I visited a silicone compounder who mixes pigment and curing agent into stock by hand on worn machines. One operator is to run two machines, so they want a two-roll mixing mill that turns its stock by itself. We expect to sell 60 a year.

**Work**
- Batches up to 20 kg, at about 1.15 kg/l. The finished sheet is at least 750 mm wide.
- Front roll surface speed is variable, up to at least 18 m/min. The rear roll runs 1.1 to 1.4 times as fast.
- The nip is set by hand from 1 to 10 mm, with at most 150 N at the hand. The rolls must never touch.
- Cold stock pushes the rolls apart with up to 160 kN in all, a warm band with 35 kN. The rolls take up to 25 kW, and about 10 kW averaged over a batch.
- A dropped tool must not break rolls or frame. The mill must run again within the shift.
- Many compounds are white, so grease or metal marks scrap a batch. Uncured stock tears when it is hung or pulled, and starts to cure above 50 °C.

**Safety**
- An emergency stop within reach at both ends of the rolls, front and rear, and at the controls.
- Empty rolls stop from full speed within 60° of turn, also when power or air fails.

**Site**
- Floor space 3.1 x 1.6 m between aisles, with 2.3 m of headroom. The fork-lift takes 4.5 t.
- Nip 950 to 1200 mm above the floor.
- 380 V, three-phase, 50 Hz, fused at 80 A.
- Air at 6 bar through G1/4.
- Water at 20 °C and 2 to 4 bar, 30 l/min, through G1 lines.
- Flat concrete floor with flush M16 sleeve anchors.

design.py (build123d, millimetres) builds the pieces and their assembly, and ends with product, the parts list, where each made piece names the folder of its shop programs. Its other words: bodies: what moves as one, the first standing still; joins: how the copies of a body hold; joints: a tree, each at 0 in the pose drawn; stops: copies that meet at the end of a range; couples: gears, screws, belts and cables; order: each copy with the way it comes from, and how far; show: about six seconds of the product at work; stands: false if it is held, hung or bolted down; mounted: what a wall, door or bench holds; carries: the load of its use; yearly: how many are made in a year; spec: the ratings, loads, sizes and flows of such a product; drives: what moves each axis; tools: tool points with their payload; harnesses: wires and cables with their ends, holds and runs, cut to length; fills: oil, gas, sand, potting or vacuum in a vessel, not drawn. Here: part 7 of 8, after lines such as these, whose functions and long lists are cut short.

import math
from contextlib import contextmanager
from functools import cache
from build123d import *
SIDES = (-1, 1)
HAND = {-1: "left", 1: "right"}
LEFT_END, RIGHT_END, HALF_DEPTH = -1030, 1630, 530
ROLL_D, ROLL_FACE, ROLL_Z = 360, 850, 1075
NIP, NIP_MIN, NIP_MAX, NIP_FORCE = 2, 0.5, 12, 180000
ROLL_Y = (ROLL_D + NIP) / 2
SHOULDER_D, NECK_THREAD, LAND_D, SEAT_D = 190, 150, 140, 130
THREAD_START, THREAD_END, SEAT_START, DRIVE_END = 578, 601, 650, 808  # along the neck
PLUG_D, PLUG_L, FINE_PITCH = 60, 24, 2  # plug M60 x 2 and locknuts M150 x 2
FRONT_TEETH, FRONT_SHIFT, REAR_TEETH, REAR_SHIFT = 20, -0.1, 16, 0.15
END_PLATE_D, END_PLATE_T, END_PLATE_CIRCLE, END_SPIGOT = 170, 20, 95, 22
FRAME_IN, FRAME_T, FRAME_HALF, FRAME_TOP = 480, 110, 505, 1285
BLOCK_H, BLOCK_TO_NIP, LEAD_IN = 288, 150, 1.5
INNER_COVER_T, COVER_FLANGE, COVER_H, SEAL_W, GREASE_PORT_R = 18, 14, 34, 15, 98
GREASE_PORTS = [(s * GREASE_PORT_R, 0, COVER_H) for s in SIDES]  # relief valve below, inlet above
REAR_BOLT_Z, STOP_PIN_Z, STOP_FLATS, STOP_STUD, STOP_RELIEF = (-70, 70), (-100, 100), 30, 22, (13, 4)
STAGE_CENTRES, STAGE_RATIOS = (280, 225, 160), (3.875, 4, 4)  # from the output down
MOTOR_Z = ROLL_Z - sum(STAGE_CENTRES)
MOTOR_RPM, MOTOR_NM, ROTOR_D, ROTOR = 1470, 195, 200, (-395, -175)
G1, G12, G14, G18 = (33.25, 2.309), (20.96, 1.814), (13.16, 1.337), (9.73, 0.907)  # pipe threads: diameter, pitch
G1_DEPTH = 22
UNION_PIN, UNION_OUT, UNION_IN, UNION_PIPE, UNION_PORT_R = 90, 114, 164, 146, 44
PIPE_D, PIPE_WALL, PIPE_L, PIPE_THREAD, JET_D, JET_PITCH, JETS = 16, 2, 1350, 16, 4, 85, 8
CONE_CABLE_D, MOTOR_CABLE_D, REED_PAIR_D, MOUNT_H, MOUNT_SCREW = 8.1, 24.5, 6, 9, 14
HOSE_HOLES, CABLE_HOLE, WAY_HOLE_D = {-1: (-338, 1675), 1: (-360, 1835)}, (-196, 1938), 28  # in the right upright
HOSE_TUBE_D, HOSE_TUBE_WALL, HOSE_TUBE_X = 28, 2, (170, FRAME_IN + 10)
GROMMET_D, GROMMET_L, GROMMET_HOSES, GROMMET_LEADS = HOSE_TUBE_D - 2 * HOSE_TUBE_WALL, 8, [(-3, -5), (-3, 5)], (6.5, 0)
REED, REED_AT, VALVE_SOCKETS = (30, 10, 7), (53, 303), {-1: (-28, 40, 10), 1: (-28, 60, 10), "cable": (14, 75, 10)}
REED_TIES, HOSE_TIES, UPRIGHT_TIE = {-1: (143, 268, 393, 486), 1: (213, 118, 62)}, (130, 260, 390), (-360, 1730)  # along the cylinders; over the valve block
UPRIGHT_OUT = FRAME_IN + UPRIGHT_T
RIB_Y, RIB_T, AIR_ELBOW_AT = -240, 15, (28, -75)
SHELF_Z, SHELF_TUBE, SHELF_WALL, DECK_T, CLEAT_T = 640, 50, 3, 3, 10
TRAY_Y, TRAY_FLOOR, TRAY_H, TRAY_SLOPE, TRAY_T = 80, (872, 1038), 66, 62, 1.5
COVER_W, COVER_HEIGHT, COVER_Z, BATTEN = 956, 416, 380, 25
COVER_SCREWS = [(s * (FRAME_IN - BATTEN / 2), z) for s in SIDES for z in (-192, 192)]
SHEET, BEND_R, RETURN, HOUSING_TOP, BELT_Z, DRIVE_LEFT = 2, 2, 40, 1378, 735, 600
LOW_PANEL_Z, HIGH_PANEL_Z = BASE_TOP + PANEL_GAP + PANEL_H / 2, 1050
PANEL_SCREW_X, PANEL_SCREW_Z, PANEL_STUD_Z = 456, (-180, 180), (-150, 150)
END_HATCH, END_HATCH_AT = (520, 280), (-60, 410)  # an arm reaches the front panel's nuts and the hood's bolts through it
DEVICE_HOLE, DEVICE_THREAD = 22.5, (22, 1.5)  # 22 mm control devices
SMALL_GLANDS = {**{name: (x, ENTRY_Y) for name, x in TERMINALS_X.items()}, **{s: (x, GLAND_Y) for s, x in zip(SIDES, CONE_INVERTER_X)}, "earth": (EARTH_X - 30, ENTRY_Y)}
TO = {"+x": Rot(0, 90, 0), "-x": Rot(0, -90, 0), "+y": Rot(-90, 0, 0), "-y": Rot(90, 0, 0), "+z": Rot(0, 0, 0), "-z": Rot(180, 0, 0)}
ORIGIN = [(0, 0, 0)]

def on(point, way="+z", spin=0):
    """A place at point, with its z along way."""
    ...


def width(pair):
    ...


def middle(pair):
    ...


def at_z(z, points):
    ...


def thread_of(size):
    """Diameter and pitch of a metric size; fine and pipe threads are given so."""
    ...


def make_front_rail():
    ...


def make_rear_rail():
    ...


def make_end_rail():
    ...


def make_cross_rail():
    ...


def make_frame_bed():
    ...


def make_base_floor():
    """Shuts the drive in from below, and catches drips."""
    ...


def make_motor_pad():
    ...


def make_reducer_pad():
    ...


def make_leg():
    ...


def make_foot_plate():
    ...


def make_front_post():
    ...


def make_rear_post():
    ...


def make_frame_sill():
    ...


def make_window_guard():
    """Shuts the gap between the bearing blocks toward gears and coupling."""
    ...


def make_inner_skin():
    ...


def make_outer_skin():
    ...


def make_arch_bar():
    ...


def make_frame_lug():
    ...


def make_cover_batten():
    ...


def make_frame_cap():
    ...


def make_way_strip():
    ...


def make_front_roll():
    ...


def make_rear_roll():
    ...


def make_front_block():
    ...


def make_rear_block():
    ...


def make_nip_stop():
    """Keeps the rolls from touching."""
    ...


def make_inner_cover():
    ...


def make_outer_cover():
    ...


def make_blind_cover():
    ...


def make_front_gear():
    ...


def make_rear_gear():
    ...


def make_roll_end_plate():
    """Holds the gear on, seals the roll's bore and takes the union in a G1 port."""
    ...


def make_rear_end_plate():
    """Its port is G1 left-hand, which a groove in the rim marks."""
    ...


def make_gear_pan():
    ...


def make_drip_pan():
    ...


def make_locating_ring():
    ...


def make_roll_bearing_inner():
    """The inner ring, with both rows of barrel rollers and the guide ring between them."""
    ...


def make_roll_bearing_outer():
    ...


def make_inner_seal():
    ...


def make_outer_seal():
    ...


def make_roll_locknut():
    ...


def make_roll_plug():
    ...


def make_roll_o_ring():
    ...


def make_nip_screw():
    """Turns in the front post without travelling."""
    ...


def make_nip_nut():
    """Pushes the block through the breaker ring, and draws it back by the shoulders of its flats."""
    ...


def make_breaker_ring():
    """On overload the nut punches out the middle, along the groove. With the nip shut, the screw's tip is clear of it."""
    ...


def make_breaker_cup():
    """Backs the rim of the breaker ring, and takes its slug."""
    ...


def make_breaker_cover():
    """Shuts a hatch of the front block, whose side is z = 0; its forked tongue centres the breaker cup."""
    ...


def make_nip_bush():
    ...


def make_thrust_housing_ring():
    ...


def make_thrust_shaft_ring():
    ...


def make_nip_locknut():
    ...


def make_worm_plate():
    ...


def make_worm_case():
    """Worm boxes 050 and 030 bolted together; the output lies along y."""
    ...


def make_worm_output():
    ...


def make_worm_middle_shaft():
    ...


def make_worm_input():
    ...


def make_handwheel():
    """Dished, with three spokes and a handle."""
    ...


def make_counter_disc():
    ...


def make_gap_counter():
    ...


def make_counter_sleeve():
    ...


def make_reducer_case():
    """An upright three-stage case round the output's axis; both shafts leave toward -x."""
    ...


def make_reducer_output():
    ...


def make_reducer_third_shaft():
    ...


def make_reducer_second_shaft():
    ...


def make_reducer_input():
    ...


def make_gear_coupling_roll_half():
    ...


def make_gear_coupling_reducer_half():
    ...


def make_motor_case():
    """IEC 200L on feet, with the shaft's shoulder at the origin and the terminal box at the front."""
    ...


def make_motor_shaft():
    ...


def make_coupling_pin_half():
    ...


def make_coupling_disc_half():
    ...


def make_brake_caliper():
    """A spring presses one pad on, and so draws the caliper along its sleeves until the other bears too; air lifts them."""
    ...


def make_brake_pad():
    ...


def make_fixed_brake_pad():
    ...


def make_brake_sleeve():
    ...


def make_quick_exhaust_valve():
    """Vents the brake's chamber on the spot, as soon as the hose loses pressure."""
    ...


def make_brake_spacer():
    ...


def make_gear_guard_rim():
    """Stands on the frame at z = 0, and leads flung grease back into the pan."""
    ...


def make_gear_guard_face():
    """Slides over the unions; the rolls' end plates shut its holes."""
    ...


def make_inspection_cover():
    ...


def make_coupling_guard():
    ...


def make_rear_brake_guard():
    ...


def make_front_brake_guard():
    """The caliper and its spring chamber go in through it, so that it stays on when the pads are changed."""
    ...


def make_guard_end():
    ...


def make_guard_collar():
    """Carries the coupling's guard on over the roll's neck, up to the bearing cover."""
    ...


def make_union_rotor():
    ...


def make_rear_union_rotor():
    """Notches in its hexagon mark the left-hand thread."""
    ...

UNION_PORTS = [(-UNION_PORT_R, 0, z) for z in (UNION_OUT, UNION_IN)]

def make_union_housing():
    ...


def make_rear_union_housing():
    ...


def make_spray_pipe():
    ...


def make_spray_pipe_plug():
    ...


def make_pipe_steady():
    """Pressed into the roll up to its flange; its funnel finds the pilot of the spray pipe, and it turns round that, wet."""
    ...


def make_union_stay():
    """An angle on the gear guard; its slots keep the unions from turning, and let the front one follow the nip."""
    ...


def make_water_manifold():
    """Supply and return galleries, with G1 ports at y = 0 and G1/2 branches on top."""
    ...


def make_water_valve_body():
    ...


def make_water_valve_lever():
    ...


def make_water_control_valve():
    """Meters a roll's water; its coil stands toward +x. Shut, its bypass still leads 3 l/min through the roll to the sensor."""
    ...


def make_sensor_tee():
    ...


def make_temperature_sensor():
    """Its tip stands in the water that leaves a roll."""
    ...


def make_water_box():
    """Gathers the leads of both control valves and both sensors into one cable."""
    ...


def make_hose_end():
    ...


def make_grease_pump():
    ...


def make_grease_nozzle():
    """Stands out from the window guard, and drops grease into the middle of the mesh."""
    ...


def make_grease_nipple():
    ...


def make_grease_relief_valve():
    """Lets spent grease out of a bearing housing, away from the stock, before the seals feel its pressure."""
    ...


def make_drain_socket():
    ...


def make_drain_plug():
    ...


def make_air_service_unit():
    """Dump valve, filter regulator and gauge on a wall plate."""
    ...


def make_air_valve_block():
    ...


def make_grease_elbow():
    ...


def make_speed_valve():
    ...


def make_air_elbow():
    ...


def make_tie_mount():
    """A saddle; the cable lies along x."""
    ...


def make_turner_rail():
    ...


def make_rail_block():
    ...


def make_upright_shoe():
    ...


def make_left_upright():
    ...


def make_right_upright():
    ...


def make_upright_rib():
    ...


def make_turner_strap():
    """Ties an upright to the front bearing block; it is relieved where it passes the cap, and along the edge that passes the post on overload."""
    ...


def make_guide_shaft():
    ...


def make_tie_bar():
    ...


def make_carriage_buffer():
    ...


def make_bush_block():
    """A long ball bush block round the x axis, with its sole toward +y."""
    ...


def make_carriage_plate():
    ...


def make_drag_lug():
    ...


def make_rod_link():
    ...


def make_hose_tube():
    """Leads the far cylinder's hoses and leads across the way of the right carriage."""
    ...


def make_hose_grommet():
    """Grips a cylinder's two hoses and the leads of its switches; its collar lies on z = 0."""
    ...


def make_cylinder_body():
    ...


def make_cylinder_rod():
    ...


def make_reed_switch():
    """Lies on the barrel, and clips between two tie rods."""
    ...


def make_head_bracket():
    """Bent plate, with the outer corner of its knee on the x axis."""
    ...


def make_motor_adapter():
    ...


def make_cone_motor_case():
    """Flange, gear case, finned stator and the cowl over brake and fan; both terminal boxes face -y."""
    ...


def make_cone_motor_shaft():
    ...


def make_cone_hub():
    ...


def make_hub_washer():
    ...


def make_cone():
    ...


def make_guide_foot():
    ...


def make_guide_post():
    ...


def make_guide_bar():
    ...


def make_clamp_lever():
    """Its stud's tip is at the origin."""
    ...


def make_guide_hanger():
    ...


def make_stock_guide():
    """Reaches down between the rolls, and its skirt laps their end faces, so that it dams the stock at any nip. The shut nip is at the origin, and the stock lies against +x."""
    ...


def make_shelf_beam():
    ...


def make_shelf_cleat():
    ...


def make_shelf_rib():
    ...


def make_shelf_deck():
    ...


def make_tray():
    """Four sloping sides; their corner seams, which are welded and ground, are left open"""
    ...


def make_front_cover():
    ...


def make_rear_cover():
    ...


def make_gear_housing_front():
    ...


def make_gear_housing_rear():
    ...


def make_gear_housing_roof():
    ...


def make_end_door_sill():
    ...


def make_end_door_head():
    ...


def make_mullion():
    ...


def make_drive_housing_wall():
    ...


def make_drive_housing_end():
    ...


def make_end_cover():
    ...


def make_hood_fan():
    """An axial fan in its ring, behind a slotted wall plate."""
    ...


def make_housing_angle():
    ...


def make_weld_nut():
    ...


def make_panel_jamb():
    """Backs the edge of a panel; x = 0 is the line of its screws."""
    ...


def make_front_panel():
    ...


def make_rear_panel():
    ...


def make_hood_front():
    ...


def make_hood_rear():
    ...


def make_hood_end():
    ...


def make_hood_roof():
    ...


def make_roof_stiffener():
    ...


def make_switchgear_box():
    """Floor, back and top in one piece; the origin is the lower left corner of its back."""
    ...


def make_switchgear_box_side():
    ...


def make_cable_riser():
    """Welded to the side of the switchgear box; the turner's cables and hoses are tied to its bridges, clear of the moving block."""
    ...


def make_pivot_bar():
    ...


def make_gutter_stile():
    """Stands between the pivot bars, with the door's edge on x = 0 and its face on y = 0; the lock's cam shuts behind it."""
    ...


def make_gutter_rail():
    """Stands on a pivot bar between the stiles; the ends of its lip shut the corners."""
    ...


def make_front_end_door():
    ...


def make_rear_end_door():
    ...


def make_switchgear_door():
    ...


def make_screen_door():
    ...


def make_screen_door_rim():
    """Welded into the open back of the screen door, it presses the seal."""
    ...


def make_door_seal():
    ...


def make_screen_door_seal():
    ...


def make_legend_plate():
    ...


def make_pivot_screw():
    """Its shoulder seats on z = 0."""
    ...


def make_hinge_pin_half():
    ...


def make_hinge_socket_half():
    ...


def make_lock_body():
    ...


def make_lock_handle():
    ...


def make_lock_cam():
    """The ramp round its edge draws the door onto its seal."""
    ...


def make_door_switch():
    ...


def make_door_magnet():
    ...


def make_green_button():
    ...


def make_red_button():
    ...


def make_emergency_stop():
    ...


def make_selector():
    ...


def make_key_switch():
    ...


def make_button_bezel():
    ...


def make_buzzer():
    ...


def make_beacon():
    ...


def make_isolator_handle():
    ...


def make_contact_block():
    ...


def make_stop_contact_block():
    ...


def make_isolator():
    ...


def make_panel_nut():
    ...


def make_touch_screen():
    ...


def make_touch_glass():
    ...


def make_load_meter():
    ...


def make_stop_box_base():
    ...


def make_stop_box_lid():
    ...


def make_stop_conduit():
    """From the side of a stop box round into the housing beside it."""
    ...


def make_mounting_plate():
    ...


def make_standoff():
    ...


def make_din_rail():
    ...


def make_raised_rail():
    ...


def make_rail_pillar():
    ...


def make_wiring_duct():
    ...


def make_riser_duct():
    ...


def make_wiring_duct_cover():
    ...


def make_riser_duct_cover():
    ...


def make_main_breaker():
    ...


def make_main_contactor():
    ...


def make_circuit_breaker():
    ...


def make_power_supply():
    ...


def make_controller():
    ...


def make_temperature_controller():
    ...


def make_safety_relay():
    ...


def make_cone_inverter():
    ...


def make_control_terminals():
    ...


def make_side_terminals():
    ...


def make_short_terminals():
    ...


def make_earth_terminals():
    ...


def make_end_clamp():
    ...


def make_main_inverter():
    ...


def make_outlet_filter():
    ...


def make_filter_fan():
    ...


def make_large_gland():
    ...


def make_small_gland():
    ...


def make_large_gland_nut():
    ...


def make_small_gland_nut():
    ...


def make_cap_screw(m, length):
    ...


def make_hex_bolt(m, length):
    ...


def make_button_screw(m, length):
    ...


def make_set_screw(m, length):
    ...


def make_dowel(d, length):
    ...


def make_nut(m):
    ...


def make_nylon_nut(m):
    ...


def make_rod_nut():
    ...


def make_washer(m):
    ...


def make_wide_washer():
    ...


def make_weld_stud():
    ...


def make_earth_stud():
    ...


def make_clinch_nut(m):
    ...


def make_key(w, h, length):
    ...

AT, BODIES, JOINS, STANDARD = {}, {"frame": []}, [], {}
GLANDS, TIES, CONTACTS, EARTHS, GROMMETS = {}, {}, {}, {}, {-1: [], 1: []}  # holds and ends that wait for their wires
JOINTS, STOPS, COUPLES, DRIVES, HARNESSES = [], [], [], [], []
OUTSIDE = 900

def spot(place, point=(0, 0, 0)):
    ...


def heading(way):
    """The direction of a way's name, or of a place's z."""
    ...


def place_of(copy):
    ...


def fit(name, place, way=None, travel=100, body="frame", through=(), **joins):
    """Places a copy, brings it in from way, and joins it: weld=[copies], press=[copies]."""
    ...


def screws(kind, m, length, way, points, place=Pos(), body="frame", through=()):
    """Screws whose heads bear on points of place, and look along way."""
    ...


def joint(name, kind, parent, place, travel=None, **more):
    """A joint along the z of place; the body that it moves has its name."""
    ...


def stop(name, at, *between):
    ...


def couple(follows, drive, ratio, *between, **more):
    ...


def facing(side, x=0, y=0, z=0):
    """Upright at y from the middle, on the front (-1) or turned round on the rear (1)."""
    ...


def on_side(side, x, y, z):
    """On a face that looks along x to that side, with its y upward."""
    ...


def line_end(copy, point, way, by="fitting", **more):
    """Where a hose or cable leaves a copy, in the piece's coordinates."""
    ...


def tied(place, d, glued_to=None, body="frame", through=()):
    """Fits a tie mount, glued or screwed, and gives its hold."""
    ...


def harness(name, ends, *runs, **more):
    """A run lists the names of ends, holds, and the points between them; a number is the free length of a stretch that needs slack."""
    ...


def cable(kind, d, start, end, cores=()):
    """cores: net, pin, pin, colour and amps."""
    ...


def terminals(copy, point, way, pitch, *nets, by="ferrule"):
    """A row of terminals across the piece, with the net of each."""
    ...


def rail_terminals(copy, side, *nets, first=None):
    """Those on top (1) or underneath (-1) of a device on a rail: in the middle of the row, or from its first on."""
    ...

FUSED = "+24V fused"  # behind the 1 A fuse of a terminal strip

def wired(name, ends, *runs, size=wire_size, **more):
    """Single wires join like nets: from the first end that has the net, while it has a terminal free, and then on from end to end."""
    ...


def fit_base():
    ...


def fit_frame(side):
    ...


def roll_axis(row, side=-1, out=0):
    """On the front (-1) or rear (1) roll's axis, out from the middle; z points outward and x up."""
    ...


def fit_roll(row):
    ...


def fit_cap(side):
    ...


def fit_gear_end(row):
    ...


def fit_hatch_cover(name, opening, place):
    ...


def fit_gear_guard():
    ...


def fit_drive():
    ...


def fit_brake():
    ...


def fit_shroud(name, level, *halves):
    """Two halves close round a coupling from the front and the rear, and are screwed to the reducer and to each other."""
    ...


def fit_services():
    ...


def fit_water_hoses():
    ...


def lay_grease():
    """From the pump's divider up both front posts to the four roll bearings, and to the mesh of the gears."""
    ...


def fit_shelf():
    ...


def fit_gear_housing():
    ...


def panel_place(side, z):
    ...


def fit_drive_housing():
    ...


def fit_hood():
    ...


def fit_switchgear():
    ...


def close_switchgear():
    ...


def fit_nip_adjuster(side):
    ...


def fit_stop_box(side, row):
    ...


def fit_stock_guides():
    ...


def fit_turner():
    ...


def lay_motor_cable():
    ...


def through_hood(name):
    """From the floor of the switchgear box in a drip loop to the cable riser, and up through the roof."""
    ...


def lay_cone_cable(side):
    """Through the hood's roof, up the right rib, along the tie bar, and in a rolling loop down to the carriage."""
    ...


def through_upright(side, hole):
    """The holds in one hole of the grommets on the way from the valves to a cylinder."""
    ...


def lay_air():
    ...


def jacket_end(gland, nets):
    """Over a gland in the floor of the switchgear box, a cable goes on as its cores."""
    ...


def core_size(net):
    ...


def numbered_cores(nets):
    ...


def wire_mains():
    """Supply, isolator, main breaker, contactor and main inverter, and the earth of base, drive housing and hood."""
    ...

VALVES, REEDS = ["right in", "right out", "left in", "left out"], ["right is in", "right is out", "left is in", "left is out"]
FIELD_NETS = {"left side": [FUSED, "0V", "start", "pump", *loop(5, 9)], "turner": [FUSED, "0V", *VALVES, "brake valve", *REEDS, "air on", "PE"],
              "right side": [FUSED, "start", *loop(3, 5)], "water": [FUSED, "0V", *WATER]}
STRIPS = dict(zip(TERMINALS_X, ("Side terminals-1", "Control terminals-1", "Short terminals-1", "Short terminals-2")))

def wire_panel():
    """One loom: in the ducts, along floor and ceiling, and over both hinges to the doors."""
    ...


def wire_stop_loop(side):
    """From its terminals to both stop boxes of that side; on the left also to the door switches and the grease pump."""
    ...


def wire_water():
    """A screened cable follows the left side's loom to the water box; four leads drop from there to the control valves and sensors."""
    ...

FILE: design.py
def wire_turner():
    """One cable serves the valve block, which also takes the leads of the reed switches."""
    nets, inside = FIELD_NETS["turner"], through_hood("turner")
    rib = tied(on((UPRIGHT_OUT + 68, RIB_Y - RIB_T / 2, 1640), "-y", 90), CONE_CABLE_D, "Upright rib-2", "nip", [("x", OUTSIDE)])
    ends = {"terminals": rail_terminals(STRIPS["turner"], -1, *nets), "jacket": jacket_end(SMALL_GLANDS["turner"], nets),
            "valves": line_end("Air valve block-1", VALVE_SOCKETS["cable"], "+y", "lead", nets=[])}
    wired("Valves", ends, ["terminals", "jacket"], ["jacket", 24, *inside, 310, [605, -225, 1520], rib, 188, [535, -273, 1714], "valves"], size=core_size,
          cables=[cable(f"{len(nets)}x0.5 cable", CONE_CABLE_D, "jacket", "valves", numbered_cores(nets))], after=rib["tie"])
    for side in SIDES:
        wire_reed_switches(side, rib["tie"])


def wire_reed_switches(side, after):
    """Along the cylinder's lower rear tie rod, under the barrel to the front one, and out with the hoses."""
    n, along = 1 + (side > 0), REED_TIES[side]
    barrel, grommets = place_of(f"Cylinder body-{n}"), through_upright(side, GROMMET_LEADS)
    far, near = [2 * n - 1, 2 * n][::-side]
    ends = {"valves": terminals("Air valve block-1", VALVE_SOCKETS[side], "-x", 3.5) | {"fitted_in_place": True},
            **{f"reed {k}": line_end(f"Reed switch-{k}", (0, 31, end * REED[0] / 2), "+z" if end > 0 else "-z", "lead") for k, end in ((far, -side), (near, 1))}}
    *rear, front = ({"tie": f"Cylinder body-{n}", "at": spot(barrel, (-side * 28, y, z)), "along": heading(barrel)} for y, z in zip([28] * (len(along) - 1) + [-28], along))
    onward = [*grommets, TIES["upright"]] if side > 0 else [[90, -320, HOSE_HOLES[side][1]], grommets[1], width(HOSE_TUBE_X) + 1, grommets[0], 100, [UPRIGHT_OUT + 24, -335, 1645]]
    turn_back = [spot(barrel, (-14, 33, along[1] + 33))] * (side > 0)
    leads = [cable("2x0.14 cable", 3, "valves", f"reed {k}", [[FUSED, str(pin), "1", "brown", 0.01], [REEDS[k - 1], str(pin + 1), "2", "blue", 0.01]])
             for k, pin in ((far, 1), (near, 3))]
    harness(f"{HAND[-side].title()} carriage switches", ends, [f"reed {far}", *rear, spot(barrel, (-side * 35, 0, middle(along[-2:]))), front, *onward, "valves"],
            [f"reed {near}", *turn_back, rear[-1]], cables=leads, after=after)


joint("nip", "slide", "frame", on((0, -ROLL_Y, ROLL_Z), "-y"), [NIP_MIN - NIP, NIP_MAX - NIP])  # both handwheels are turned alike, by their counters
stop("nip", NIP_MIN - NIP, "Front block-1", "Nip stop-1")
stop("nip", NIP_MAX - NIP, "Nip nut-1", "Front post-1")
joint("rear roll", "hinge", "frame", roll_axis(1, 1))
joint("front roll", "hinge", "nip", roll_axis(-1, 1))
couple("front roll", "rear roll", -REAR_TEETH / FRONT_TEETH, "Front gear-1", "Rear gear-1")
REDUCTION = math.prod(STAGE_RATIOS)
ROLL_NM = round(MOTOR_NM * REDUCTION * 0.94, -2)
DRIVES.append({"joint": "rear roll", "by": ["Motor case-1", "Motor shaft-1"], "rated": ROLL_NM, "peak": 1.5 * ROLL_NM, "speed": round(6 * MOTOR_RPM / REDUCTION), "brake": True})
DRIVES.append({"joint": "brake", "by": ["Brake caliper-1", "Brake pad-1"], "rated": 2800, "peak": 2800, "speed": 10, "brake": False})

fit_base()
for each in SIDES:
    fit_frame(each)
fit_shelf()
fit_services()
for task in (fit_roll, fit_cap):
    for each in SIDES:
        task(each)
lay_grease()
for each in SIDES:
    fit_gear_end(each)
fit_gear_guard()
fit_drive()
fit_shroud("coupling guard", ROLL_Z, "Coupling guard", "Coupling guard")
fit_shroud("brake guard", MOTOR_Z, "Front brake guard", "Rear brake guard")
fit_brake()
fit_water_hoses()
fit_gear_housing()
fit_drive_housing()
fit_hood()
fit_switchgear()
lay_motor_cable()
wire_mains()
for each in SIDES:
    fit_nip_adjuster(each)
    fit_stop_box(each, -1)
    fit_stop_box(each, 1)
    wire_stop_loop(each)
wire_water()
fit_stock_guides()
fit_turner()
for each in SIDES:
    lay_cone_cable(each)
lay_air()
wire_turner()
close_switchgear()
wire_panel()
for each, cover_name in zip(SIDES, ("Front cover", "Rear cover")):
    cover_place = facing(each, 0, FRAME_HALF, COVER_Z) * TO["-y"]
    fit(cover_name, cover_place, cover_place)
    screws("Button screw", 6, 12, "+z", at_z(SHEET, COVER_SCREWS), cover_place)
for each in (LOW_PANEL_Z, HIGH_PANEL_Z):
    fit("Rear panel", panel_place(1, each), "+y")
    screws("Button screw", 6, 12, "+z", [(s * PANEL_SCREW_X, z, SHEET) for s in SIDES for z in PANEL_SCREW_Z], panel_place(1, each))
fit_hatch_cover("End cover", END_HATCH, on_side(1, RIGHT_END, *END_HATCH_AT))
fit("Tray", Pos(0, TRAY_Y, SHELF_Z), "-y", 1300, rests=["Shelf deck-1"])

if __name__ == "__main__":
    assembly = Compound(children=[
        *[place * make_front_rail() for place in AT["Front rail"]],  # Front rail
        *[place * make_end_rail() for place in AT["End rail"]],  # End rail
        *[place * make_frame_bed() for place in AT["Frame bed"]],  # Frame bed
        *[place * make_cross_rail() for place in AT["Cross rail"]],  # Cross rail
        *[place * make_rear_rail() for place in AT["Rear rail"]],  # Rear rail
        *[place * make_base_floor() for place in AT["Base floor"]],  # Base floor
        *[place * make_motor_pad() for place in AT["Motor pad"]],  # Motor pad
        *[place * make_reducer_pad() for place in AT["Reducer pad"]],  # Reducer pad
        *[place * make_leg() for place in AT["Leg"]],  # Leg
        *[place * make_foot_plate() for place in AT["Foot plate"]],  # Foot plate
        *[place * make_earth_stud() for place in AT["Earth stud"]],  # Earth stud
        *[place * make_frame_sill() for place in AT["Frame sill"]],  # Frame sill
        *[place * make_front_post() for place in AT["Front post"]],  # Front post
        *[place * make_rear_post() for place in AT["Rear post"]],  # Rear post
        *[place * make_arch_bar() for place in AT["Arch bar"]],  # Arch bar
        *[place * make_inner_skin() for place in AT["Inner skin"]],  # Inner skin
        *[place * make_outer_skin() for place in AT["Outer skin"]],  # Outer skin
        *[place * make_frame_lug() for place in AT["Frame lug"]],  # Frame lug
        *[place * make_cover_batten() for place in AT["Cover batten"]],  # Cover batten
        *[place * make_grease_nipple() for place in AT["Grease nipple"]],  # Grease nipple
        *[place * make_way_strip() for place in AT["Way strip"]],  # Way strip
        *[place * make_nip_bush() for place in AT["Nip bush"]],  # Nip bush
        *[place * make_thrust_housing_ring() for place in AT["Thrust housing ring"]],  # Thrust housing ring
        *[place * make_thrust_shaft_ring() for place in AT["Thrust shaft ring"]],  # Thrust shaft ring
        *[place * make_shelf_beam() for place in AT["Shelf beam"]],  # Shelf beam
        *[place * make_shelf_cleat() for place in AT["Shelf cleat"]],  # Shelf cleat
        *[place * make_shelf_rib() for place in AT["Shelf rib"]],  # Shelf rib
        *[place * make_shelf_deck() for place in AT["Shelf deck"]],  # Shelf deck
        *[place * make_tie_mount() for place in AT["Tie mount"]],  # Tie mount
        *[place * make_gear_pan() for place in AT["Gear pan"]],  # Gear pan
        *[place * make_drain_socket() for place in AT["Drain socket"]],  # Drain socket
        *[place * make_drain_plug() for place in AT["Drain plug"]],  # Drain plug
        *[place * make_drip_pan() for place in AT["Drip pan"]],  # Drip pan
        *[place * make_grease_pump() for place in AT["Grease pump"]],  # Grease pump
        *[place * make_water_manifold() for place in AT["Water manifold"]],  # Water manifold
        *[place * make_water_valve_body() for place in AT["Water valve body"]],  # Water valve body
        *[place * make_water_valve_lever() for place in AT["Water valve lever"]],  # Water valve lever
        *[place * make_water_control_valve() for place in AT["Water control valve"]],  # Water control valve
        *[place * make_sensor_tee() for place in AT["Sensor tee"]],  # Sensor tee
        *[place * make_temperature_sensor() for place in AT["Temperature sensor"]],  # Temperature sensor
        *[place * make_water_box() for place in AT["Water box"]],  # Water box
        *[place * make_front_roll() for place in AT["Front roll"]],  # Front roll
        *[place * make_roll_plug() for place in AT["Roll plug"]],  # Roll plug
        *[place * make_front_block() for place in AT["Front block"]],  # Front block
        *[place * make_roll_bearing_inner() for place in AT["Roll bearing inner"]],  # Roll bearing inner
        *[place * make_roll_bearing_outer() for place in AT["Roll bearing outer"]],  # Roll bearing outer
        *[place * make_inner_cover() for place in AT["Inner cover"]],  # Inner cover
        *[place * make_locating_ring() for place in AT["Locating ring"]],  # Locating ring
        *[place * make_inner_seal() for place in AT["Inner seal"]],  # Inner seal
        *[place * make_breaker_ring() for place in AT["Breaker ring"]],  # Breaker ring
        *[place * make_breaker_cup() for place in AT["Breaker cup"]],  # Breaker cup
        *[place * make_breaker_cover() for place in AT["Breaker cover"]],  # Breaker cover
        *[place * make_nip_nut() for place in AT["Nip nut"]],  # Nip nut
        *[place * make_nip_screw() for place in AT["Nip screw"]],  # Nip screw
        *[place * make_roll_locknut() for place in AT["Roll locknut"]],  # Roll locknut
        *[place * make_outer_cover() for place in AT["Outer cover"]],  # Outer cover
        *[place * make_outer_seal() for place in AT["Outer seal"]],  # Outer seal
        *[place * make_grease_elbow() for place in AT["Grease elbow"]],  # Grease elbow
        *[place * make_grease_relief_valve() for place in AT["Grease relief valve"]],  # Grease relief valve
        *[place * make_blind_cover() for place in AT["Blind cover"]],  # Blind cover
        *[place * make_rear_roll() for place in AT["Rear roll"]],  # Rear roll
        *[place * make_rear_block() for place in AT["Rear block"]],  # Rear block
        *[place * make_nip_stop() for place in AT["Nip stop"]],  # Nip stop
        *[place * make_frame_cap() for place in AT["Frame cap"]],  # Frame cap
        *[place * make_window_guard() for place in AT["Window guard"]],  # Window guard
        *[place * make_grease_nozzle() for place in AT["Grease nozzle"]],  # Grease nozzle
        *[place * make_turner_rail() for place in AT["Turner rail"]],  # Turner rail
        *[place * make_rail_block() for place in AT["Rail block"]],  # Rail block
        *[place * make_front_gear() for place in AT["Front gear"]],  # Front gear
        *[place * make_spray_pipe() for place in AT["Spray pipe"]],  # Spray pipe
        *[place * make_spray_pipe_plug() for place in AT["Spray pipe plug"]],  # Spray pipe plug
        *[place * make_pipe_steady() for place in AT["Pipe steady"]],  # Pipe steady
        *[place * make_roll_end_plate() for place in AT["Roll end plate"]],  # Roll end plate
        *[place * make_roll_o_ring() for place in AT["Roll o ring"]],  # Roll o ring
        *[place * make_union_housing() for place in AT["Union housing"]],  # Union housing
        *[place * make_union_rotor() for place in AT["Union rotor"]],  # Union rotor
        *[place * make_rear_end_plate() for place in AT["Rear end plate"]],  # Rear end plate
        *[place * make_rear_union_housing() for place in AT["Rear union housing"]],  # Rear union housing
        *[place * make_rear_union_rotor() for place in AT["Rear union rotor"]],  # Rear union rotor
        *[place * make_rear_gear() for place in AT["Rear gear"]],  # Rear gear
        *[place * make_motor_case() for place in AT["Motor case"]],  # Motor case
        *[place * make_motor_shaft() for place in AT["Motor shaft"]],  # Motor shaft
        *[place * make_coupling_pin_half() for place in AT["Coupling pin half"]],  # Coupling pin half
        *[place * make_gear_coupling_roll_half() for place in AT["Gear coupling roll half"]],  # Gear coupling roll half
        *[place * make_gear_coupling_reducer_half() for place in AT["Gear coupling reducer half"]],  # Gear coupling reducer half
        *[place * make_reducer_output() for place in AT["Reducer output"]],  # Reducer output
        *[place * make_reducer_third_shaft() for place in AT["Reducer third shaft"]],  # Reducer third shaft
        *[place * make_reducer_second_shaft() for place in AT["Reducer second shaft"]],  # Reducer second shaft
        *[place * make_reducer_input() for place in AT["Reducer input"]],  # Reducer input
        *[place * make_reducer_case() for place in AT["Reducer case"]],  # Reducer case
        *[place * make_coupling_disc_half() for place in AT["Coupling disc half"]],  # Coupling disc half
        *[place * make_brake_spacer() for place in AT["Brake spacer"]],  # Brake spacer
        *[place * make_brake_caliper() for place in AT["Brake caliper"]],  # Brake caliper
        *[place * make_brake_pad() for place in AT["Brake pad"]],  # Brake pad
        *[place * make_fixed_brake_pad() for place in AT["Fixed brake pad"]],  # Fixed brake pad
        *[place * make_brake_sleeve() for place in AT["Brake sleeve"]],  # Brake sleeve
        *[place * make_quick_exhaust_valve() for place in AT["Quick exhaust valve"]],  # Quick exhaust valve
        *[place * make_gear_guard_rim() for place in AT["Gear guard rim"]],  # Gear guard rim
        *[place * make_gear_guard_face() for place in AT["Gear guard face"]],  # Gear guard face
        *[place * make_inspection_cover() for place in AT["Inspection cover"]],  # Inspection cover
        *[place * make_coupling_guard() for place in AT["Coupling guard"]],  # Coupling guard
        *[place * make_front_brake_guard() for place in AT["Front brake guard"]],  # Front brake guard
        *[place * make_rear_brake_guard() for place in AT["Rear brake guard"]],  # Rear brake guard
        *[place * make_guard_end() for place in AT["Guard end"]],  # Guard end
        *[place * make_guard_collar() for place in AT["Guard collar"]],  # Guard collar
        *[place * make_hose_end() for place in AT["Hose end"]],  # Hose end
        *[place * make_gear_housing_front() for place in AT["Gear housing front"]],  # Gear housing front
        *[place * make_end_door_sill() for place in AT["End door sill"]],  # End door sill
        *[place * make_end_door_head() for place in AT["End door head"]],  # End door head
        *[place * make_union_stay() for place in AT["Union stay"]],  # Union stay
        *[place * make_gear_housing_rear() for place in AT["Gear housing rear"]],  # Gear housing rear
        *[place * make_mullion() for place in AT["Mullion"]],  # Mullion
        *[place * make_door_switch() for place in AT["Door switch"]],  # Door switch
        *[place * make_gear_housing_roof() for place in AT["Gear housing roof"]],  # Gear housing roof
        *[place * make_front_end_door() for place in AT["Front end door"]],  # Front end door
        *[place * make_lock_body() for place in AT["Lock body"]],  # Lock body
        *[place * make_lock_handle() for place in AT["Lock handle"]],  # Lock handle
        *[place * make_panel_nut() for place in AT["Panel nut"]],  # Panel nut
        *[place * make_door_magnet() for place in AT["Door magnet"]],  # Door magnet
        *[place * make_pivot_screw() for place in AT["Pivot screw"]],  # Pivot screw
        *[place * make_lock_cam() for place in AT["Lock cam"]],  # Lock cam
        *[place * make_rear_end_door() for place in AT["Rear end door"]],  # Rear end door
        *[place * make_drive_housing_end() for place in AT["Drive housing end"]],  # Drive housing end
        *[place * make_drive_housing_wall() for place in AT["Drive housing wall"]],  # Drive housing wall
        *[place * make_housing_angle() for place in AT["Housing angle"]],  # Housing angle
        *[place * make_panel_jamb() for place in AT["Panel jamb"]],  # Panel jamb
        *[place * make_front_panel() for place in AT["Front panel"]],  # Front panel
        *[place * make_weld_stud() for place in AT["Weld stud"]],  # Weld stud
        *[place * make_wide_washer() for place in AT["Wide washer"]],  # Wide washer
        *[place * make_large_gland() for place in AT["Large gland"]],  # Large gland
        *[place * make_large_gland_nut() for place in AT["Large gland nut"]],  # Large gland nut
        *[place * make_air_service_unit() for place in AT["Air service unit"]],  # Air service unit
        *[place * make_hood_front() for place in AT["Hood front"]],  # Hood front
        *[place * make_pivot_bar() for place in AT["Pivot bar"]],  # Pivot bar
        *[place * make_gutter_stile() for place in AT["Gutter stile"]],  # Gutter stile
        *[place * make_gutter_rail() for place in AT["Gutter rail"]],  # Gutter rail
        *[place * make_weld_nut() for place in AT["Weld nut"]],  # Weld nut
        *[place * make_switchgear_box() for place in AT["Switchgear box"]],  # Switchgear box
        *[place * make_switchgear_box_side() for place in AT["Switchgear box side"]],  # Switchgear box side
        *[place * make_cable_riser() for place in AT["Cable riser"]],  # Cable riser
        *[place * make_hood_end() for place in AT["Hood end"]],  # Hood end
        *[place * make_hood_rear() for place in AT["Hood rear"]],  # Hood rear
        *[place * make_hood_roof() for place in AT["Hood roof"]],  # Hood roof
        *[place * make_roof_stiffener() for place in AT["Roof stiffener"]],  # Roof stiffener
        *[place * make_standoff() for place in AT["Standoff"]],  # Standoff
        *[place * make_small_gland() for place in AT["Small gland"]],  # Small gland
        *[place * make_small_gland_nut() for place in AT["Small gland nut"]],  # Small gland nut
        *[place * make_beacon() for place in AT["Beacon"]],  # Beacon
        *[place * make_isolator_handle() for place in AT["Isolator handle"]],  # Isolator handle
        *[place * make_isolator() for place in AT["Isolator"]],  # Isolator
        *[place * make_mounting_plate() for place in AT["Mounting plate"]],  # Mounting plate
        *[place * make_din_rail() for place in AT["DIN rail"]],  # DIN rail
        *[place * make_rail_pillar() for place in AT["Rail pillar"]],  # Rail pillar
        *[place * make_raised_rail() for place in AT["Raised rail"]],  # Raised rail
        *[place * make_safety_relay() for place in AT["Safety relay"]],  # Safety relay
        *[place * make_power_supply() for place in AT["Power supply"]],  # Power supply
        *[place * make_circuit_breaker() for place in AT["Circuit breaker"]],  # Circuit breaker
        *[place * make_main_breaker() for place in AT["Main breaker"]],  # Main breaker
        *[place * make_controller() for place in AT["Controller"]],  # Controller
        *[place * make_temperature_controller() for place in AT["Temperature controller"]],  # Temperature controller
        *[place * make_cone_inverter() for place in AT["Cone inverter"]],  # Cone inverter
        *[place * make_main_contactor() for place in AT["Main contactor"]],  # Main contactor
        *[place * make_control_terminals() for place in AT["Control terminals"]],  # Control terminals
        *[place * make_side_terminals() for place in AT["Side terminals"]],  # Side terminals
        *[place * make_short_terminals() for place in AT["Short terminals"]],  # Short terminals
        *[place * make_earth_terminals() for place in AT["Earth terminals"]],  # Earth terminals
        *[place * make_end_clamp() for place in AT["End clamp"]],  # End clamp
        *[place * make_wiring_duct() for place in AT["Wiring duct"]],  # Wiring duct
        *[place * make_riser_duct() for place in AT["Riser duct"]],  # Riser duct
        *[place * make_main_inverter() for place in AT["Main inverter"]],  # Main inverter
        *[place * make_nip_locknut() for place in AT["Nip locknut"]],  # Nip locknut
        *[place * make_worm_case() for place in AT["Worm case"]],  # Worm case
        *[place * make_worm_output() for place in AT["Worm output"]],  # Worm output
        *[place * make_worm_middle_shaft() for place in AT["Worm middle shaft"]],  # Worm middle shaft
        *[place * make_worm_input() for place in AT["Worm input"]],  # Worm input
        *[place * make_worm_plate() for place in AT["Worm plate"]],  # Worm plate
        *[place * make_counter_disc() for place in AT["Counter disc"]],  # Counter disc
        *[place * make_gap_counter() for place in AT["Gap counter"]],  # Gap counter
        *[place * make_counter_sleeve() for place in AT["Counter sleeve"]],  # Counter sleeve
        *[place * make_handwheel() for place in AT["Handwheel"]],  # Handwheel
        *[place * make_stop_box_base() for place in AT["Stop box base"]],  # Stop box base
        *[place * make_stop_box_lid() for place in AT["Stop box lid"]],  # Stop box lid
        *[place * make_button_bezel() for place in AT["Button bezel"]],  # Button bezel
        *[place * make_green_button() for place in AT["Green button"]],  # Green button
        *[place * make_emergency_stop() for place in AT["Emergency stop"]],  # Emergency stop
        *[place * make_contact_block() for place in AT["Contact block"]],  # Contact block
        *[place * make_stop_contact_block() for place in AT["Stop contact block"]],  # Stop contact block
        *[place * make_stop_conduit() for place in AT["Stop conduit"]],  # Stop conduit
        *[place * make_guide_foot() for place in AT["Guide foot"]],  # Guide foot
        *[place * make_guide_post() for place in AT["Guide post"]],  # Guide post
        *[place * make_stock_guide() for place in AT["Stock guide"]],  # Stock guide
        *[place * make_guide_hanger() for place in AT["Guide hanger"]],  # Guide hanger
        *[place * make_guide_bar() for place in AT["Guide bar"]],  # Guide bar
        *[place * make_clamp_lever() for place in AT["Clamp lever"]],  # Clamp lever
        *[place * make_left_upright() for place in AT["Left upright"]],  # Left upright
        *[place * make_upright_shoe() for place in AT["Upright shoe"]],  # Upright shoe
        *[place * make_upright_rib() for place in AT["Upright rib"]],  # Upright rib
        *[place * make_hose_tube() for place in AT["Hose tube"]],  # Hose tube
        *[place * make_hose_grommet() for place in AT["Hose grommet"]],  # Hose grommet
        *[place * make_cylinder_body() for place in AT["Cylinder body"]],  # Cylinder body
        *[place * make_cylinder_rod() for place in AT["Cylinder rod"]],  # Cylinder rod
        *[place * make_speed_valve() for place in AT["Speed valve"]],  # Speed valve
        *[place * make_reed_switch() for place in AT["Reed switch"]],  # Reed switch
        *[place * make_rod_nut() for place in AT["Rod nut"]],  # Rod nut
        *[place * make_rod_link() for place in AT["Rod link"]],  # Rod link
        *[place * make_guide_shaft() for place in AT["Guide shaft"]],  # Guide shaft
        *[place * make_tie_bar() for place in AT["Tie bar"]],  # Tie bar
        *[place * make_carriage_buffer() for place in AT["Carriage buffer"]],  # Carriage buffer
        *[place * make_carriage_plate() for place in AT["Carriage plate"]],  # Carriage plate
        *[place * make_drag_lug() for place in AT["Drag lug"]],  # Drag lug
        *[place * make_bush_block() for place in AT["Bush block"]],  # Bush block
        *[place * make_head_bracket() for place in AT["Head bracket"]],  # Head bracket
        *[place * make_motor_adapter() for place in AT["Motor adapter"]],  # Motor adapter
        *[place * make_cone_motor_case() for place in AT["Cone motor case"]],  # Cone motor case
        *[place * make_cone_motor_shaft() for place in AT["Cone motor shaft"]],  # Cone motor shaft
        *[place * make_cone_hub() for place in AT["Cone hub"]],  # Cone hub
        *[place * make_hub_washer() for place in AT["Hub washer"]],  # Hub washer
        *[place * make_cone() for place in AT["Cone"]],  # Cone
        *[place * make_right_upright() for place in AT["Right upright"]],  # Right upright
        *[place * make_turner_strap() for place in AT["Turner strap"]],  # Turner strap
        *[place * make_air_valve_block() for place in AT["Air valve block"]],  # Air valve block
        *[place * make_air_elbow() for place in AT["Air elbow"]],  # Air elbow
        *[place * make_wiring_duct_cover() for place in AT["Wiring duct cover"]],  # Wiring duct cover
        *[place * make_riser_duct_cover() for place in AT["Riser duct cover"]],  # Riser duct cover
        *[place * make_door_seal() for place in AT["Door seal"]],  # Door seal
        *[place * make_switchgear_door() for place in AT["Switchgear door"]],  # Switchgear door
        *[place * make_hinge_pin_half() for place in AT["Hinge pin half"]],  # Hinge pin half
        *[place * make_screen_door_seal() for place in AT["Screen door seal"]],  # Screen door seal
        *[place * make_screen_door() for place in AT["Screen door"]],  # Screen door
        *[place * make_screen_door_rim() for place in AT["Screen door rim"]],  # Screen door rim
        *[place * make_hinge_socket_half() for place in AT["Hinge socket half"]],  # Hinge socket half
        *[place * make_touch_screen() for place in AT["Touch screen"]],  # Touch screen
        *[place * make_touch_glass() for place in AT["Touch glass"]],  # Touch glass
        *[place * make_red_button() for place in AT["Red button"]],  # Red button
        *[place * make_selector() for place in AT["Selector"]],  # Selector
        *[place * make_buzzer() for place in AT["Buzzer"]],  # Buzzer
        *[place * make_legend_plate() for place in AT["Legend plate"]],  # Legend plate
        *[place * make_key_switch() for place in AT["Key switch"]],  # Key switch
        *[place * make_load_meter() for place in AT["Load meter"]],  # Load meter
        *[place * make_filter_fan() for place in AT["Filter fan"]],  # Filter fan
        *[place * make_outlet_filter() for place in AT["Outlet filter"]],  # Outlet filter
        *[place * make_hood_fan() for place in AT["Hood fan"]],  # Hood fan
        *[place * make_end_cover() for place in AT["End cover"]],  # End cover
        *[place * make_front_cover() for place in AT["Front cover"]],  # Front cover
        *[place * make_rear_cover() for place in AT["Rear cover"]],  # Rear cover
        *[place * make_rear_panel() for place in AT["Rear panel"]],  # Rear panel
        *[place * make_tray() for place in AT["Tray"]],  # Tray
        *[place * make_button_screw(4, 8) for place in AT["Button screw M4x8"]],  # Button screw M4x8
        *[place * make_button_screw(4, 10) for place in AT["Button screw M4x10"]],  # Button screw M4x10
        *[place * make_button_screw(4, 12) for place in AT["Button screw M4x12"]],  # Button screw M4x12
        *[place * make_button_screw(5, 10) for place in AT["Button screw M5x10"]],  # Button screw M5x10
        *[place * make_button_screw(6, 12) for place in AT["Button screw M6x12"]],  # Button screw M6x12
        *[place * make_cap_screw(4, 20) for place in AT["Cap screw M4x20"]],  # Cap screw M4x20
        *[place * make_cap_screw(4, 45) for place in AT["Cap screw M4x45"]],  # Cap screw M4x45
        *[place * make_cap_screw(5, 30) for place in AT["Cap screw M5x30"]],  # Cap screw M5x30
        *[place * make_cap_screw(6, 16) for place in AT["Cap screw M6x16"]],  # Cap screw M6x16
        *[place * make_cap_screw(6, 20) for place in AT["Cap screw M6x20"]],  # Cap screw M6x20
        *[place * make_cap_screw(8, 20) for place in AT["Cap screw M8x20"]],  # Cap screw M8x20
        *[place * make_cap_screw(8, 25) for place in AT["Cap screw M8x25"]],  # Cap screw M8x25
        *[place * make_cap_screw(8, 30) for place in AT["Cap screw M8x30"]],  # Cap screw M8x30
        *[place * make_cap_screw(8, 50) for place in AT["Cap screw M8x50"]],  # Cap screw M8x50
        *[place * make_cap_screw(8, 70) for place in AT["Cap screw M8x70"]],  # Cap screw M8x70
        *[place * make_cap_screw(10, 20) for place in AT["Cap screw M10x20"]],  # Cap screw M10x20
        *[place * make_cap_screw(10, 25) for place in AT["Cap screw M10x25"]],  # Cap screw M10x25
        *[place * make_cap_screw(10, 35) for place in AT["Cap screw M10x35"]],  # Cap screw M10x35

        *[place * make_cap_screw(12, 30) for place in AT["Cap screw M12x30"]],  # Cap screw M12x30
        *[place * make_cap_screw(12, 130) for place in AT["Cap screw M12x130"]],  # Cap screw M12x130
        *[place * make_cap_screw(16, 70) for place in AT["Cap screw M16x70"]],  # Cap screw M16x70
        *[place * make_cap_screw(16, 100) for place in AT["Cap screw M16x100"]],  # Cap screw M16x100
        *[place * make_clinch_nut(4) for place in AT["Clinch nut M4"]],  # Clinch nut M4
        *[place * make_clinch_nut(5) for place in AT["Clinch nut M5"]],  # Clinch nut M5
        *[place * make_clinch_nut(6) for place in AT["Clinch nut M6"]],  # Clinch nut M6
        *[place * make_hex_bolt(6, 12) for place in AT["Hex bolt M6x12"]],  # Hex bolt M6x12
        *[place * make_dowel(8, 24) for place in AT["Dowel 8x24"]],  # Dowel 8x24
        *[place * make_dowel(8, 60) for place in AT["Dowel 8x60"]],  # Dowel 8x60
        *[place * make_dowel(12, 50) for place in AT["Dowel 12x50"]],  # Dowel 12x50
        *[place * make_dowel(12, 100) for place in AT["Dowel 12x100"]],  # Dowel 12x100
        *[place * make_hex_bolt(8, 12) for place in AT["Hex bolt M8x12"]],  # Hex bolt M8x12
        *[place * make_hex_bolt(8, 16) for place in AT["Hex bolt M8x16"]],  # Hex bolt M8x16
        *[place * make_hex_bolt(8, 20) for place in AT["Hex bolt M8x20"]],  # Hex bolt M8x20
        *[place * make_hex_bolt(10, 25) for place in AT["Hex bolt M10x25"]],  # Hex bolt M10x25
        *[place * make_hex_bolt(10, 35) for place in AT["Hex bolt M10x35"]],  # Hex bolt M10x35
        *[place * make_hex_bolt(10, 40) for place in AT["Hex bolt M10x40"]],  # Hex bolt M10x40
        *[place * make_hex_bolt(12, 40) for place in AT["Hex bolt M12x40"]],  # Hex bolt M12x40
        *[place * make_hex_bolt(16, 45) for place in AT["Hex bolt M16x45"]],  # Hex bolt M16x45
        *[place * make_hex_bolt(16, 50) for place in AT["Hex bolt M16x50"]],  # Hex bolt M16x50
        *[place * make_hex_bolt(16, 80) for place in AT["Hex bolt M16x80"]],  # Hex bolt M16x80
        *[place * make_hex_bolt(20, 55) for place in AT["Hex bolt M20x55"]],  # Hex bolt M20x55
        *[place * make_key(4, 4, 18) for place in AT["Key 4x4x18"]],  # Key 4x4x18
        *[place * make_key(8, 7, 40) for place in AT["Key 8x7x40"]],  # Key 8x7x40
        *[place * make_key(8, 7, 70) for place in AT["Key 8x7x70"]],  # Key 8x7x70
        *[place * make_key(12, 8, 80) for place in AT["Key 12x8x80"]],  # Key 12x8x80
        *[place * make_key(16, 10, 90) for place in AT["Key 16x10x90"]],  # Key 16x10x90
        *[place * make_key(32, 18, 100) for place in AT["Key 32x18x100"]],  # Key 32x18x100
        *[place * make_key(32, 18, 140) for place in AT["Key 32x18x140"]],  # Key 32x18x140
        *[place * make_nut(8) for place in AT["Nut M8"]],  # Nut M8
        *[place * make_nut(10) for place in AT["Nut M10"]],  # Nut M10
        *[place * make_nylon_nut(6) for place in AT["Nylon nut M6"]],  # Nylon nut M6
        *[place * make_nylon_nut(8) for place in AT["Nylon nut M8"]],  # Nylon nut M8
        *[place * make_nylon_nut(12) for place in AT["Nylon nut M12"]],  # Nylon nut M12
        *[place * make_nylon_nut(16) for place in AT["Nylon nut M16"]],  # Nylon nut M16
        *[place * make_set_screw(4, 5) for place in AT["Set screw M4x5"]],  # Set screw M4x5
        *[place * make_set_screw(6, 6) for place in AT["Set screw M6x6"]],  # Set screw M6x6
        *[place * make_washer(8) for place in AT["Washer M8"]],  # Washer M8
        *[place * make_washer(12) for place in AT["Washer M12"]],  # Washer M12
        *[place * make_washer(16) for place in AT["Washer M16"]],  # Washer M16
    ])


# ======================================================================== Product
BLUE, TURNER_BLUE, NAVY, IVORY, GREY, ORANGE = "#4f88b2 paint", "#2c62ac paint", "#1c2a6e paint", "#dcd6cc paint", "#77776f paint", "#e2641e paint"
MILD, PLATE, C45, BLACK = "mild steel S235", "steel DC01", "steel C45", "blackened steel"


def made(material, finish, *names, **more):
    return {name: {"folder": name.lower().replace(" ", "_"), "material": material, "finish": finish, **more} for name in names}


def bought(name, what, material, finish, grams, threads=()):
    return {name: {"bought": what, "material": material, "finish": finish, "grams": grams, **({"threads": threads} if threads else {})}}


def threads(size, depth, way="+z", points=ORIGIN, male=False):
    """Threads of a metric size, or of (diameter, pitch), that run from points along way."""
    d, pitch = thread_of(size)
    return [{"male": male, "d": d, "pitch": pitch, "from": spot(Pos(*p)), "to": spot(on(p, way), (0, 0, depth))} for p in points]


def left_hand(listed):
    return [thread | {"left": True} for thread in listed]


def neck_threads(far):
    locknuts = [threads((NECK_THREAD, FINE_PITCH), THREAD_END - THREAD_START, way, [(0, 0, s * THREAD_START)], True)[0] for s, way in zip(SIDES, ("-z", "+z"))]
    return locknuts + threads((PLUG_D, FINE_PITCH), PLUG_L, "+z", [(0, 0, -far)])


def fitting_threads(length):
    return threads(G12, 13, "-z", male=True) + threads(G12, 15, "-z", [(0, 0, length)])


def mate(copy, face, point=(0, 0, 0), way="+z"):
    """A standard face at a point of its piece, looking along way."""
    place = place_of(copy) * on(point, way)
    return [copy, face, spot(place), heading(place)]


ROLL_BEARING = "spherical roller bearing 24032, 160 x 240 x 80"
THRUST_BEARING = "cylindrical roller thrust bearing 81208, 40 x 68 x 19"
WORM_UNIT = "double worm gearbox 030/050, 50:1"
GAP_COUNTER = "mechanical position counter with a hollow shaft of 14, 8.00 a turn"
REDUCER = "three-stage helical reducer, upright, 62:1, 16 kN m"
MOTOR = "three-phase motor IEC 200L, 380 V 30 kW, 1470 rpm, with thermistors"
BRAKE = "floating disc brake caliper with air cylinder, spring applied, 300 N m"  # two pads x 2800 N x 0.4 x 0.135 m
UNION = "two-way rotary union G1 for water, ball bearings and carbon seal"
REAR_UNION = "two-way rotary union G1 left-hand for water, ball bearings and carbon seal"
WATER_VALVE = "ball valve G1/2"
CYLINDER = "air cylinder ISO 15552, 50 x 450, magnetic piston"
CONE_MOTOR = "flanged gear motor with brake, 380 V 750 W, 15:1"
SCREEN_UNIT = "touch screen 7 inch, 24 V 8 W"
LOCK = "quarter-turn cam lock, lockable"
FOAM_STRIP = "self-adhesive EPDM foam strip 8 x 6, off the roll"
HINGE = "weld-on lift-off hinge 10 x 60"
PORT_THREAD, ROTOR_THREAD = threads(G1, G1_DEPTH, "-z", [(0, 0, END_PLATE_T)]), threads(G1, 18, "-z", male=True)
UNION_THREADS = threads((PIPE_D, 1.5), 16, "-z", [(0, 0, UNION_PIPE)]) + threads(G12, 15, "+x", UNION_PORTS)
HEAD_THREAD, BACK_THREAD = threads(DEVICE_THREAD, 16, "-z", male=True), threads(DEVICE_THREAD, 15.5, "-z")

PIECES = {
    # Base, frames and shelf
    **made(MILD, BLUE, "Front rail", "Rear rail", "End rail", "Cross rail", "Frame bed", "Motor pad", "Reducer pad", "Leg", "Foot plate"),
    **made(MILD, BLUE, "Front post", "Rear post", "Frame sill", "Inner skin", "Outer skin", "Arch bar", "Frame lug", "Cover batten", "Frame cap", "Window guard"),
    **made(MILD, BLUE, "Shelf beam", "Shelf cleat", "Shelf rib", "Shelf deck"),
    **made("bronze CuSn12", "bronze", "Way strip", "Nip bush"),
    "Dowel 12x50": {"bought": "ISO2338 12x50"},
    # Rolls
    **made("ductile iron GJS-600", "chrome", "Front roll", threads=neck_threads(THREAD_END)),
    **made("ductile iron GJS-600", "chrome", "Rear roll", threads=neck_threads(DRIVE_END)),
    **made(C45, BLACK, "Front block", "Inner cover"),
    **made(C45, BLACK, "Outer cover", "Blind cover", threads=threads(G18, COVER_H - COVER_FLANGE, "-z", GREASE_PORTS)),
    **made(PLATE, "steel", "Locating ring"),
    **made(C45, BLACK, "Rear block", threads=threads(16, 26, "+y", [(0, -BLOCK_TO_NIP, z) for z in STOP_PIN_Z])),
    **made(C45, BLACK, "Nip stop", threads=threads(16, STOP_STUD - STOP_RELIEF[1], "+z", [(0, 0, -STOP_STUD)], True)),
    **made("alloy steel 42CrMo4", "steel", "Front gear", "Rear gear"),
    **made("stainless steel 304", "stainless steel", "Tray"),
    **made("stainless steel 304", "stainless steel", "Roll end plate", threads=PORT_THREAD),
    **made("stainless steel 304", "stainless steel", "Rear end plate", threads=left_hand(PORT_THREAD)),
    **bought("Roll bearing inner", ROLL_BEARING, "bearing steel 100Cr6", "steel", 7500),
    **bought("Roll bearing outer", ROLL_BEARING, "bearing steel 100Cr6", "steel", 5500),
    **bought("Inner seal", "shaft seal 190 x 220 x 15, NBR", "rubber NBR", "black rubber", 210),
    **bought("Outer seal", "shaft seal 140 x 170 x 15, NBR", "rubber NBR", "black rubber", 160),
    **bought("Roll locknut", "self-locking locknut KM30, M150 x 2", C45, "steel", 2100, threads((NECK_THREAD, 2), 24)),
    **bought("Roll plug", "sealing screw plug M60 x 2", "stainless steel 304", "stainless steel", 460, threads((PLUG_D, 2), PLUG_L, "-z", male=True)),
    "Roll o ring": {"bought": "ORING 50x3.5", "material": "rubber EPDM"},
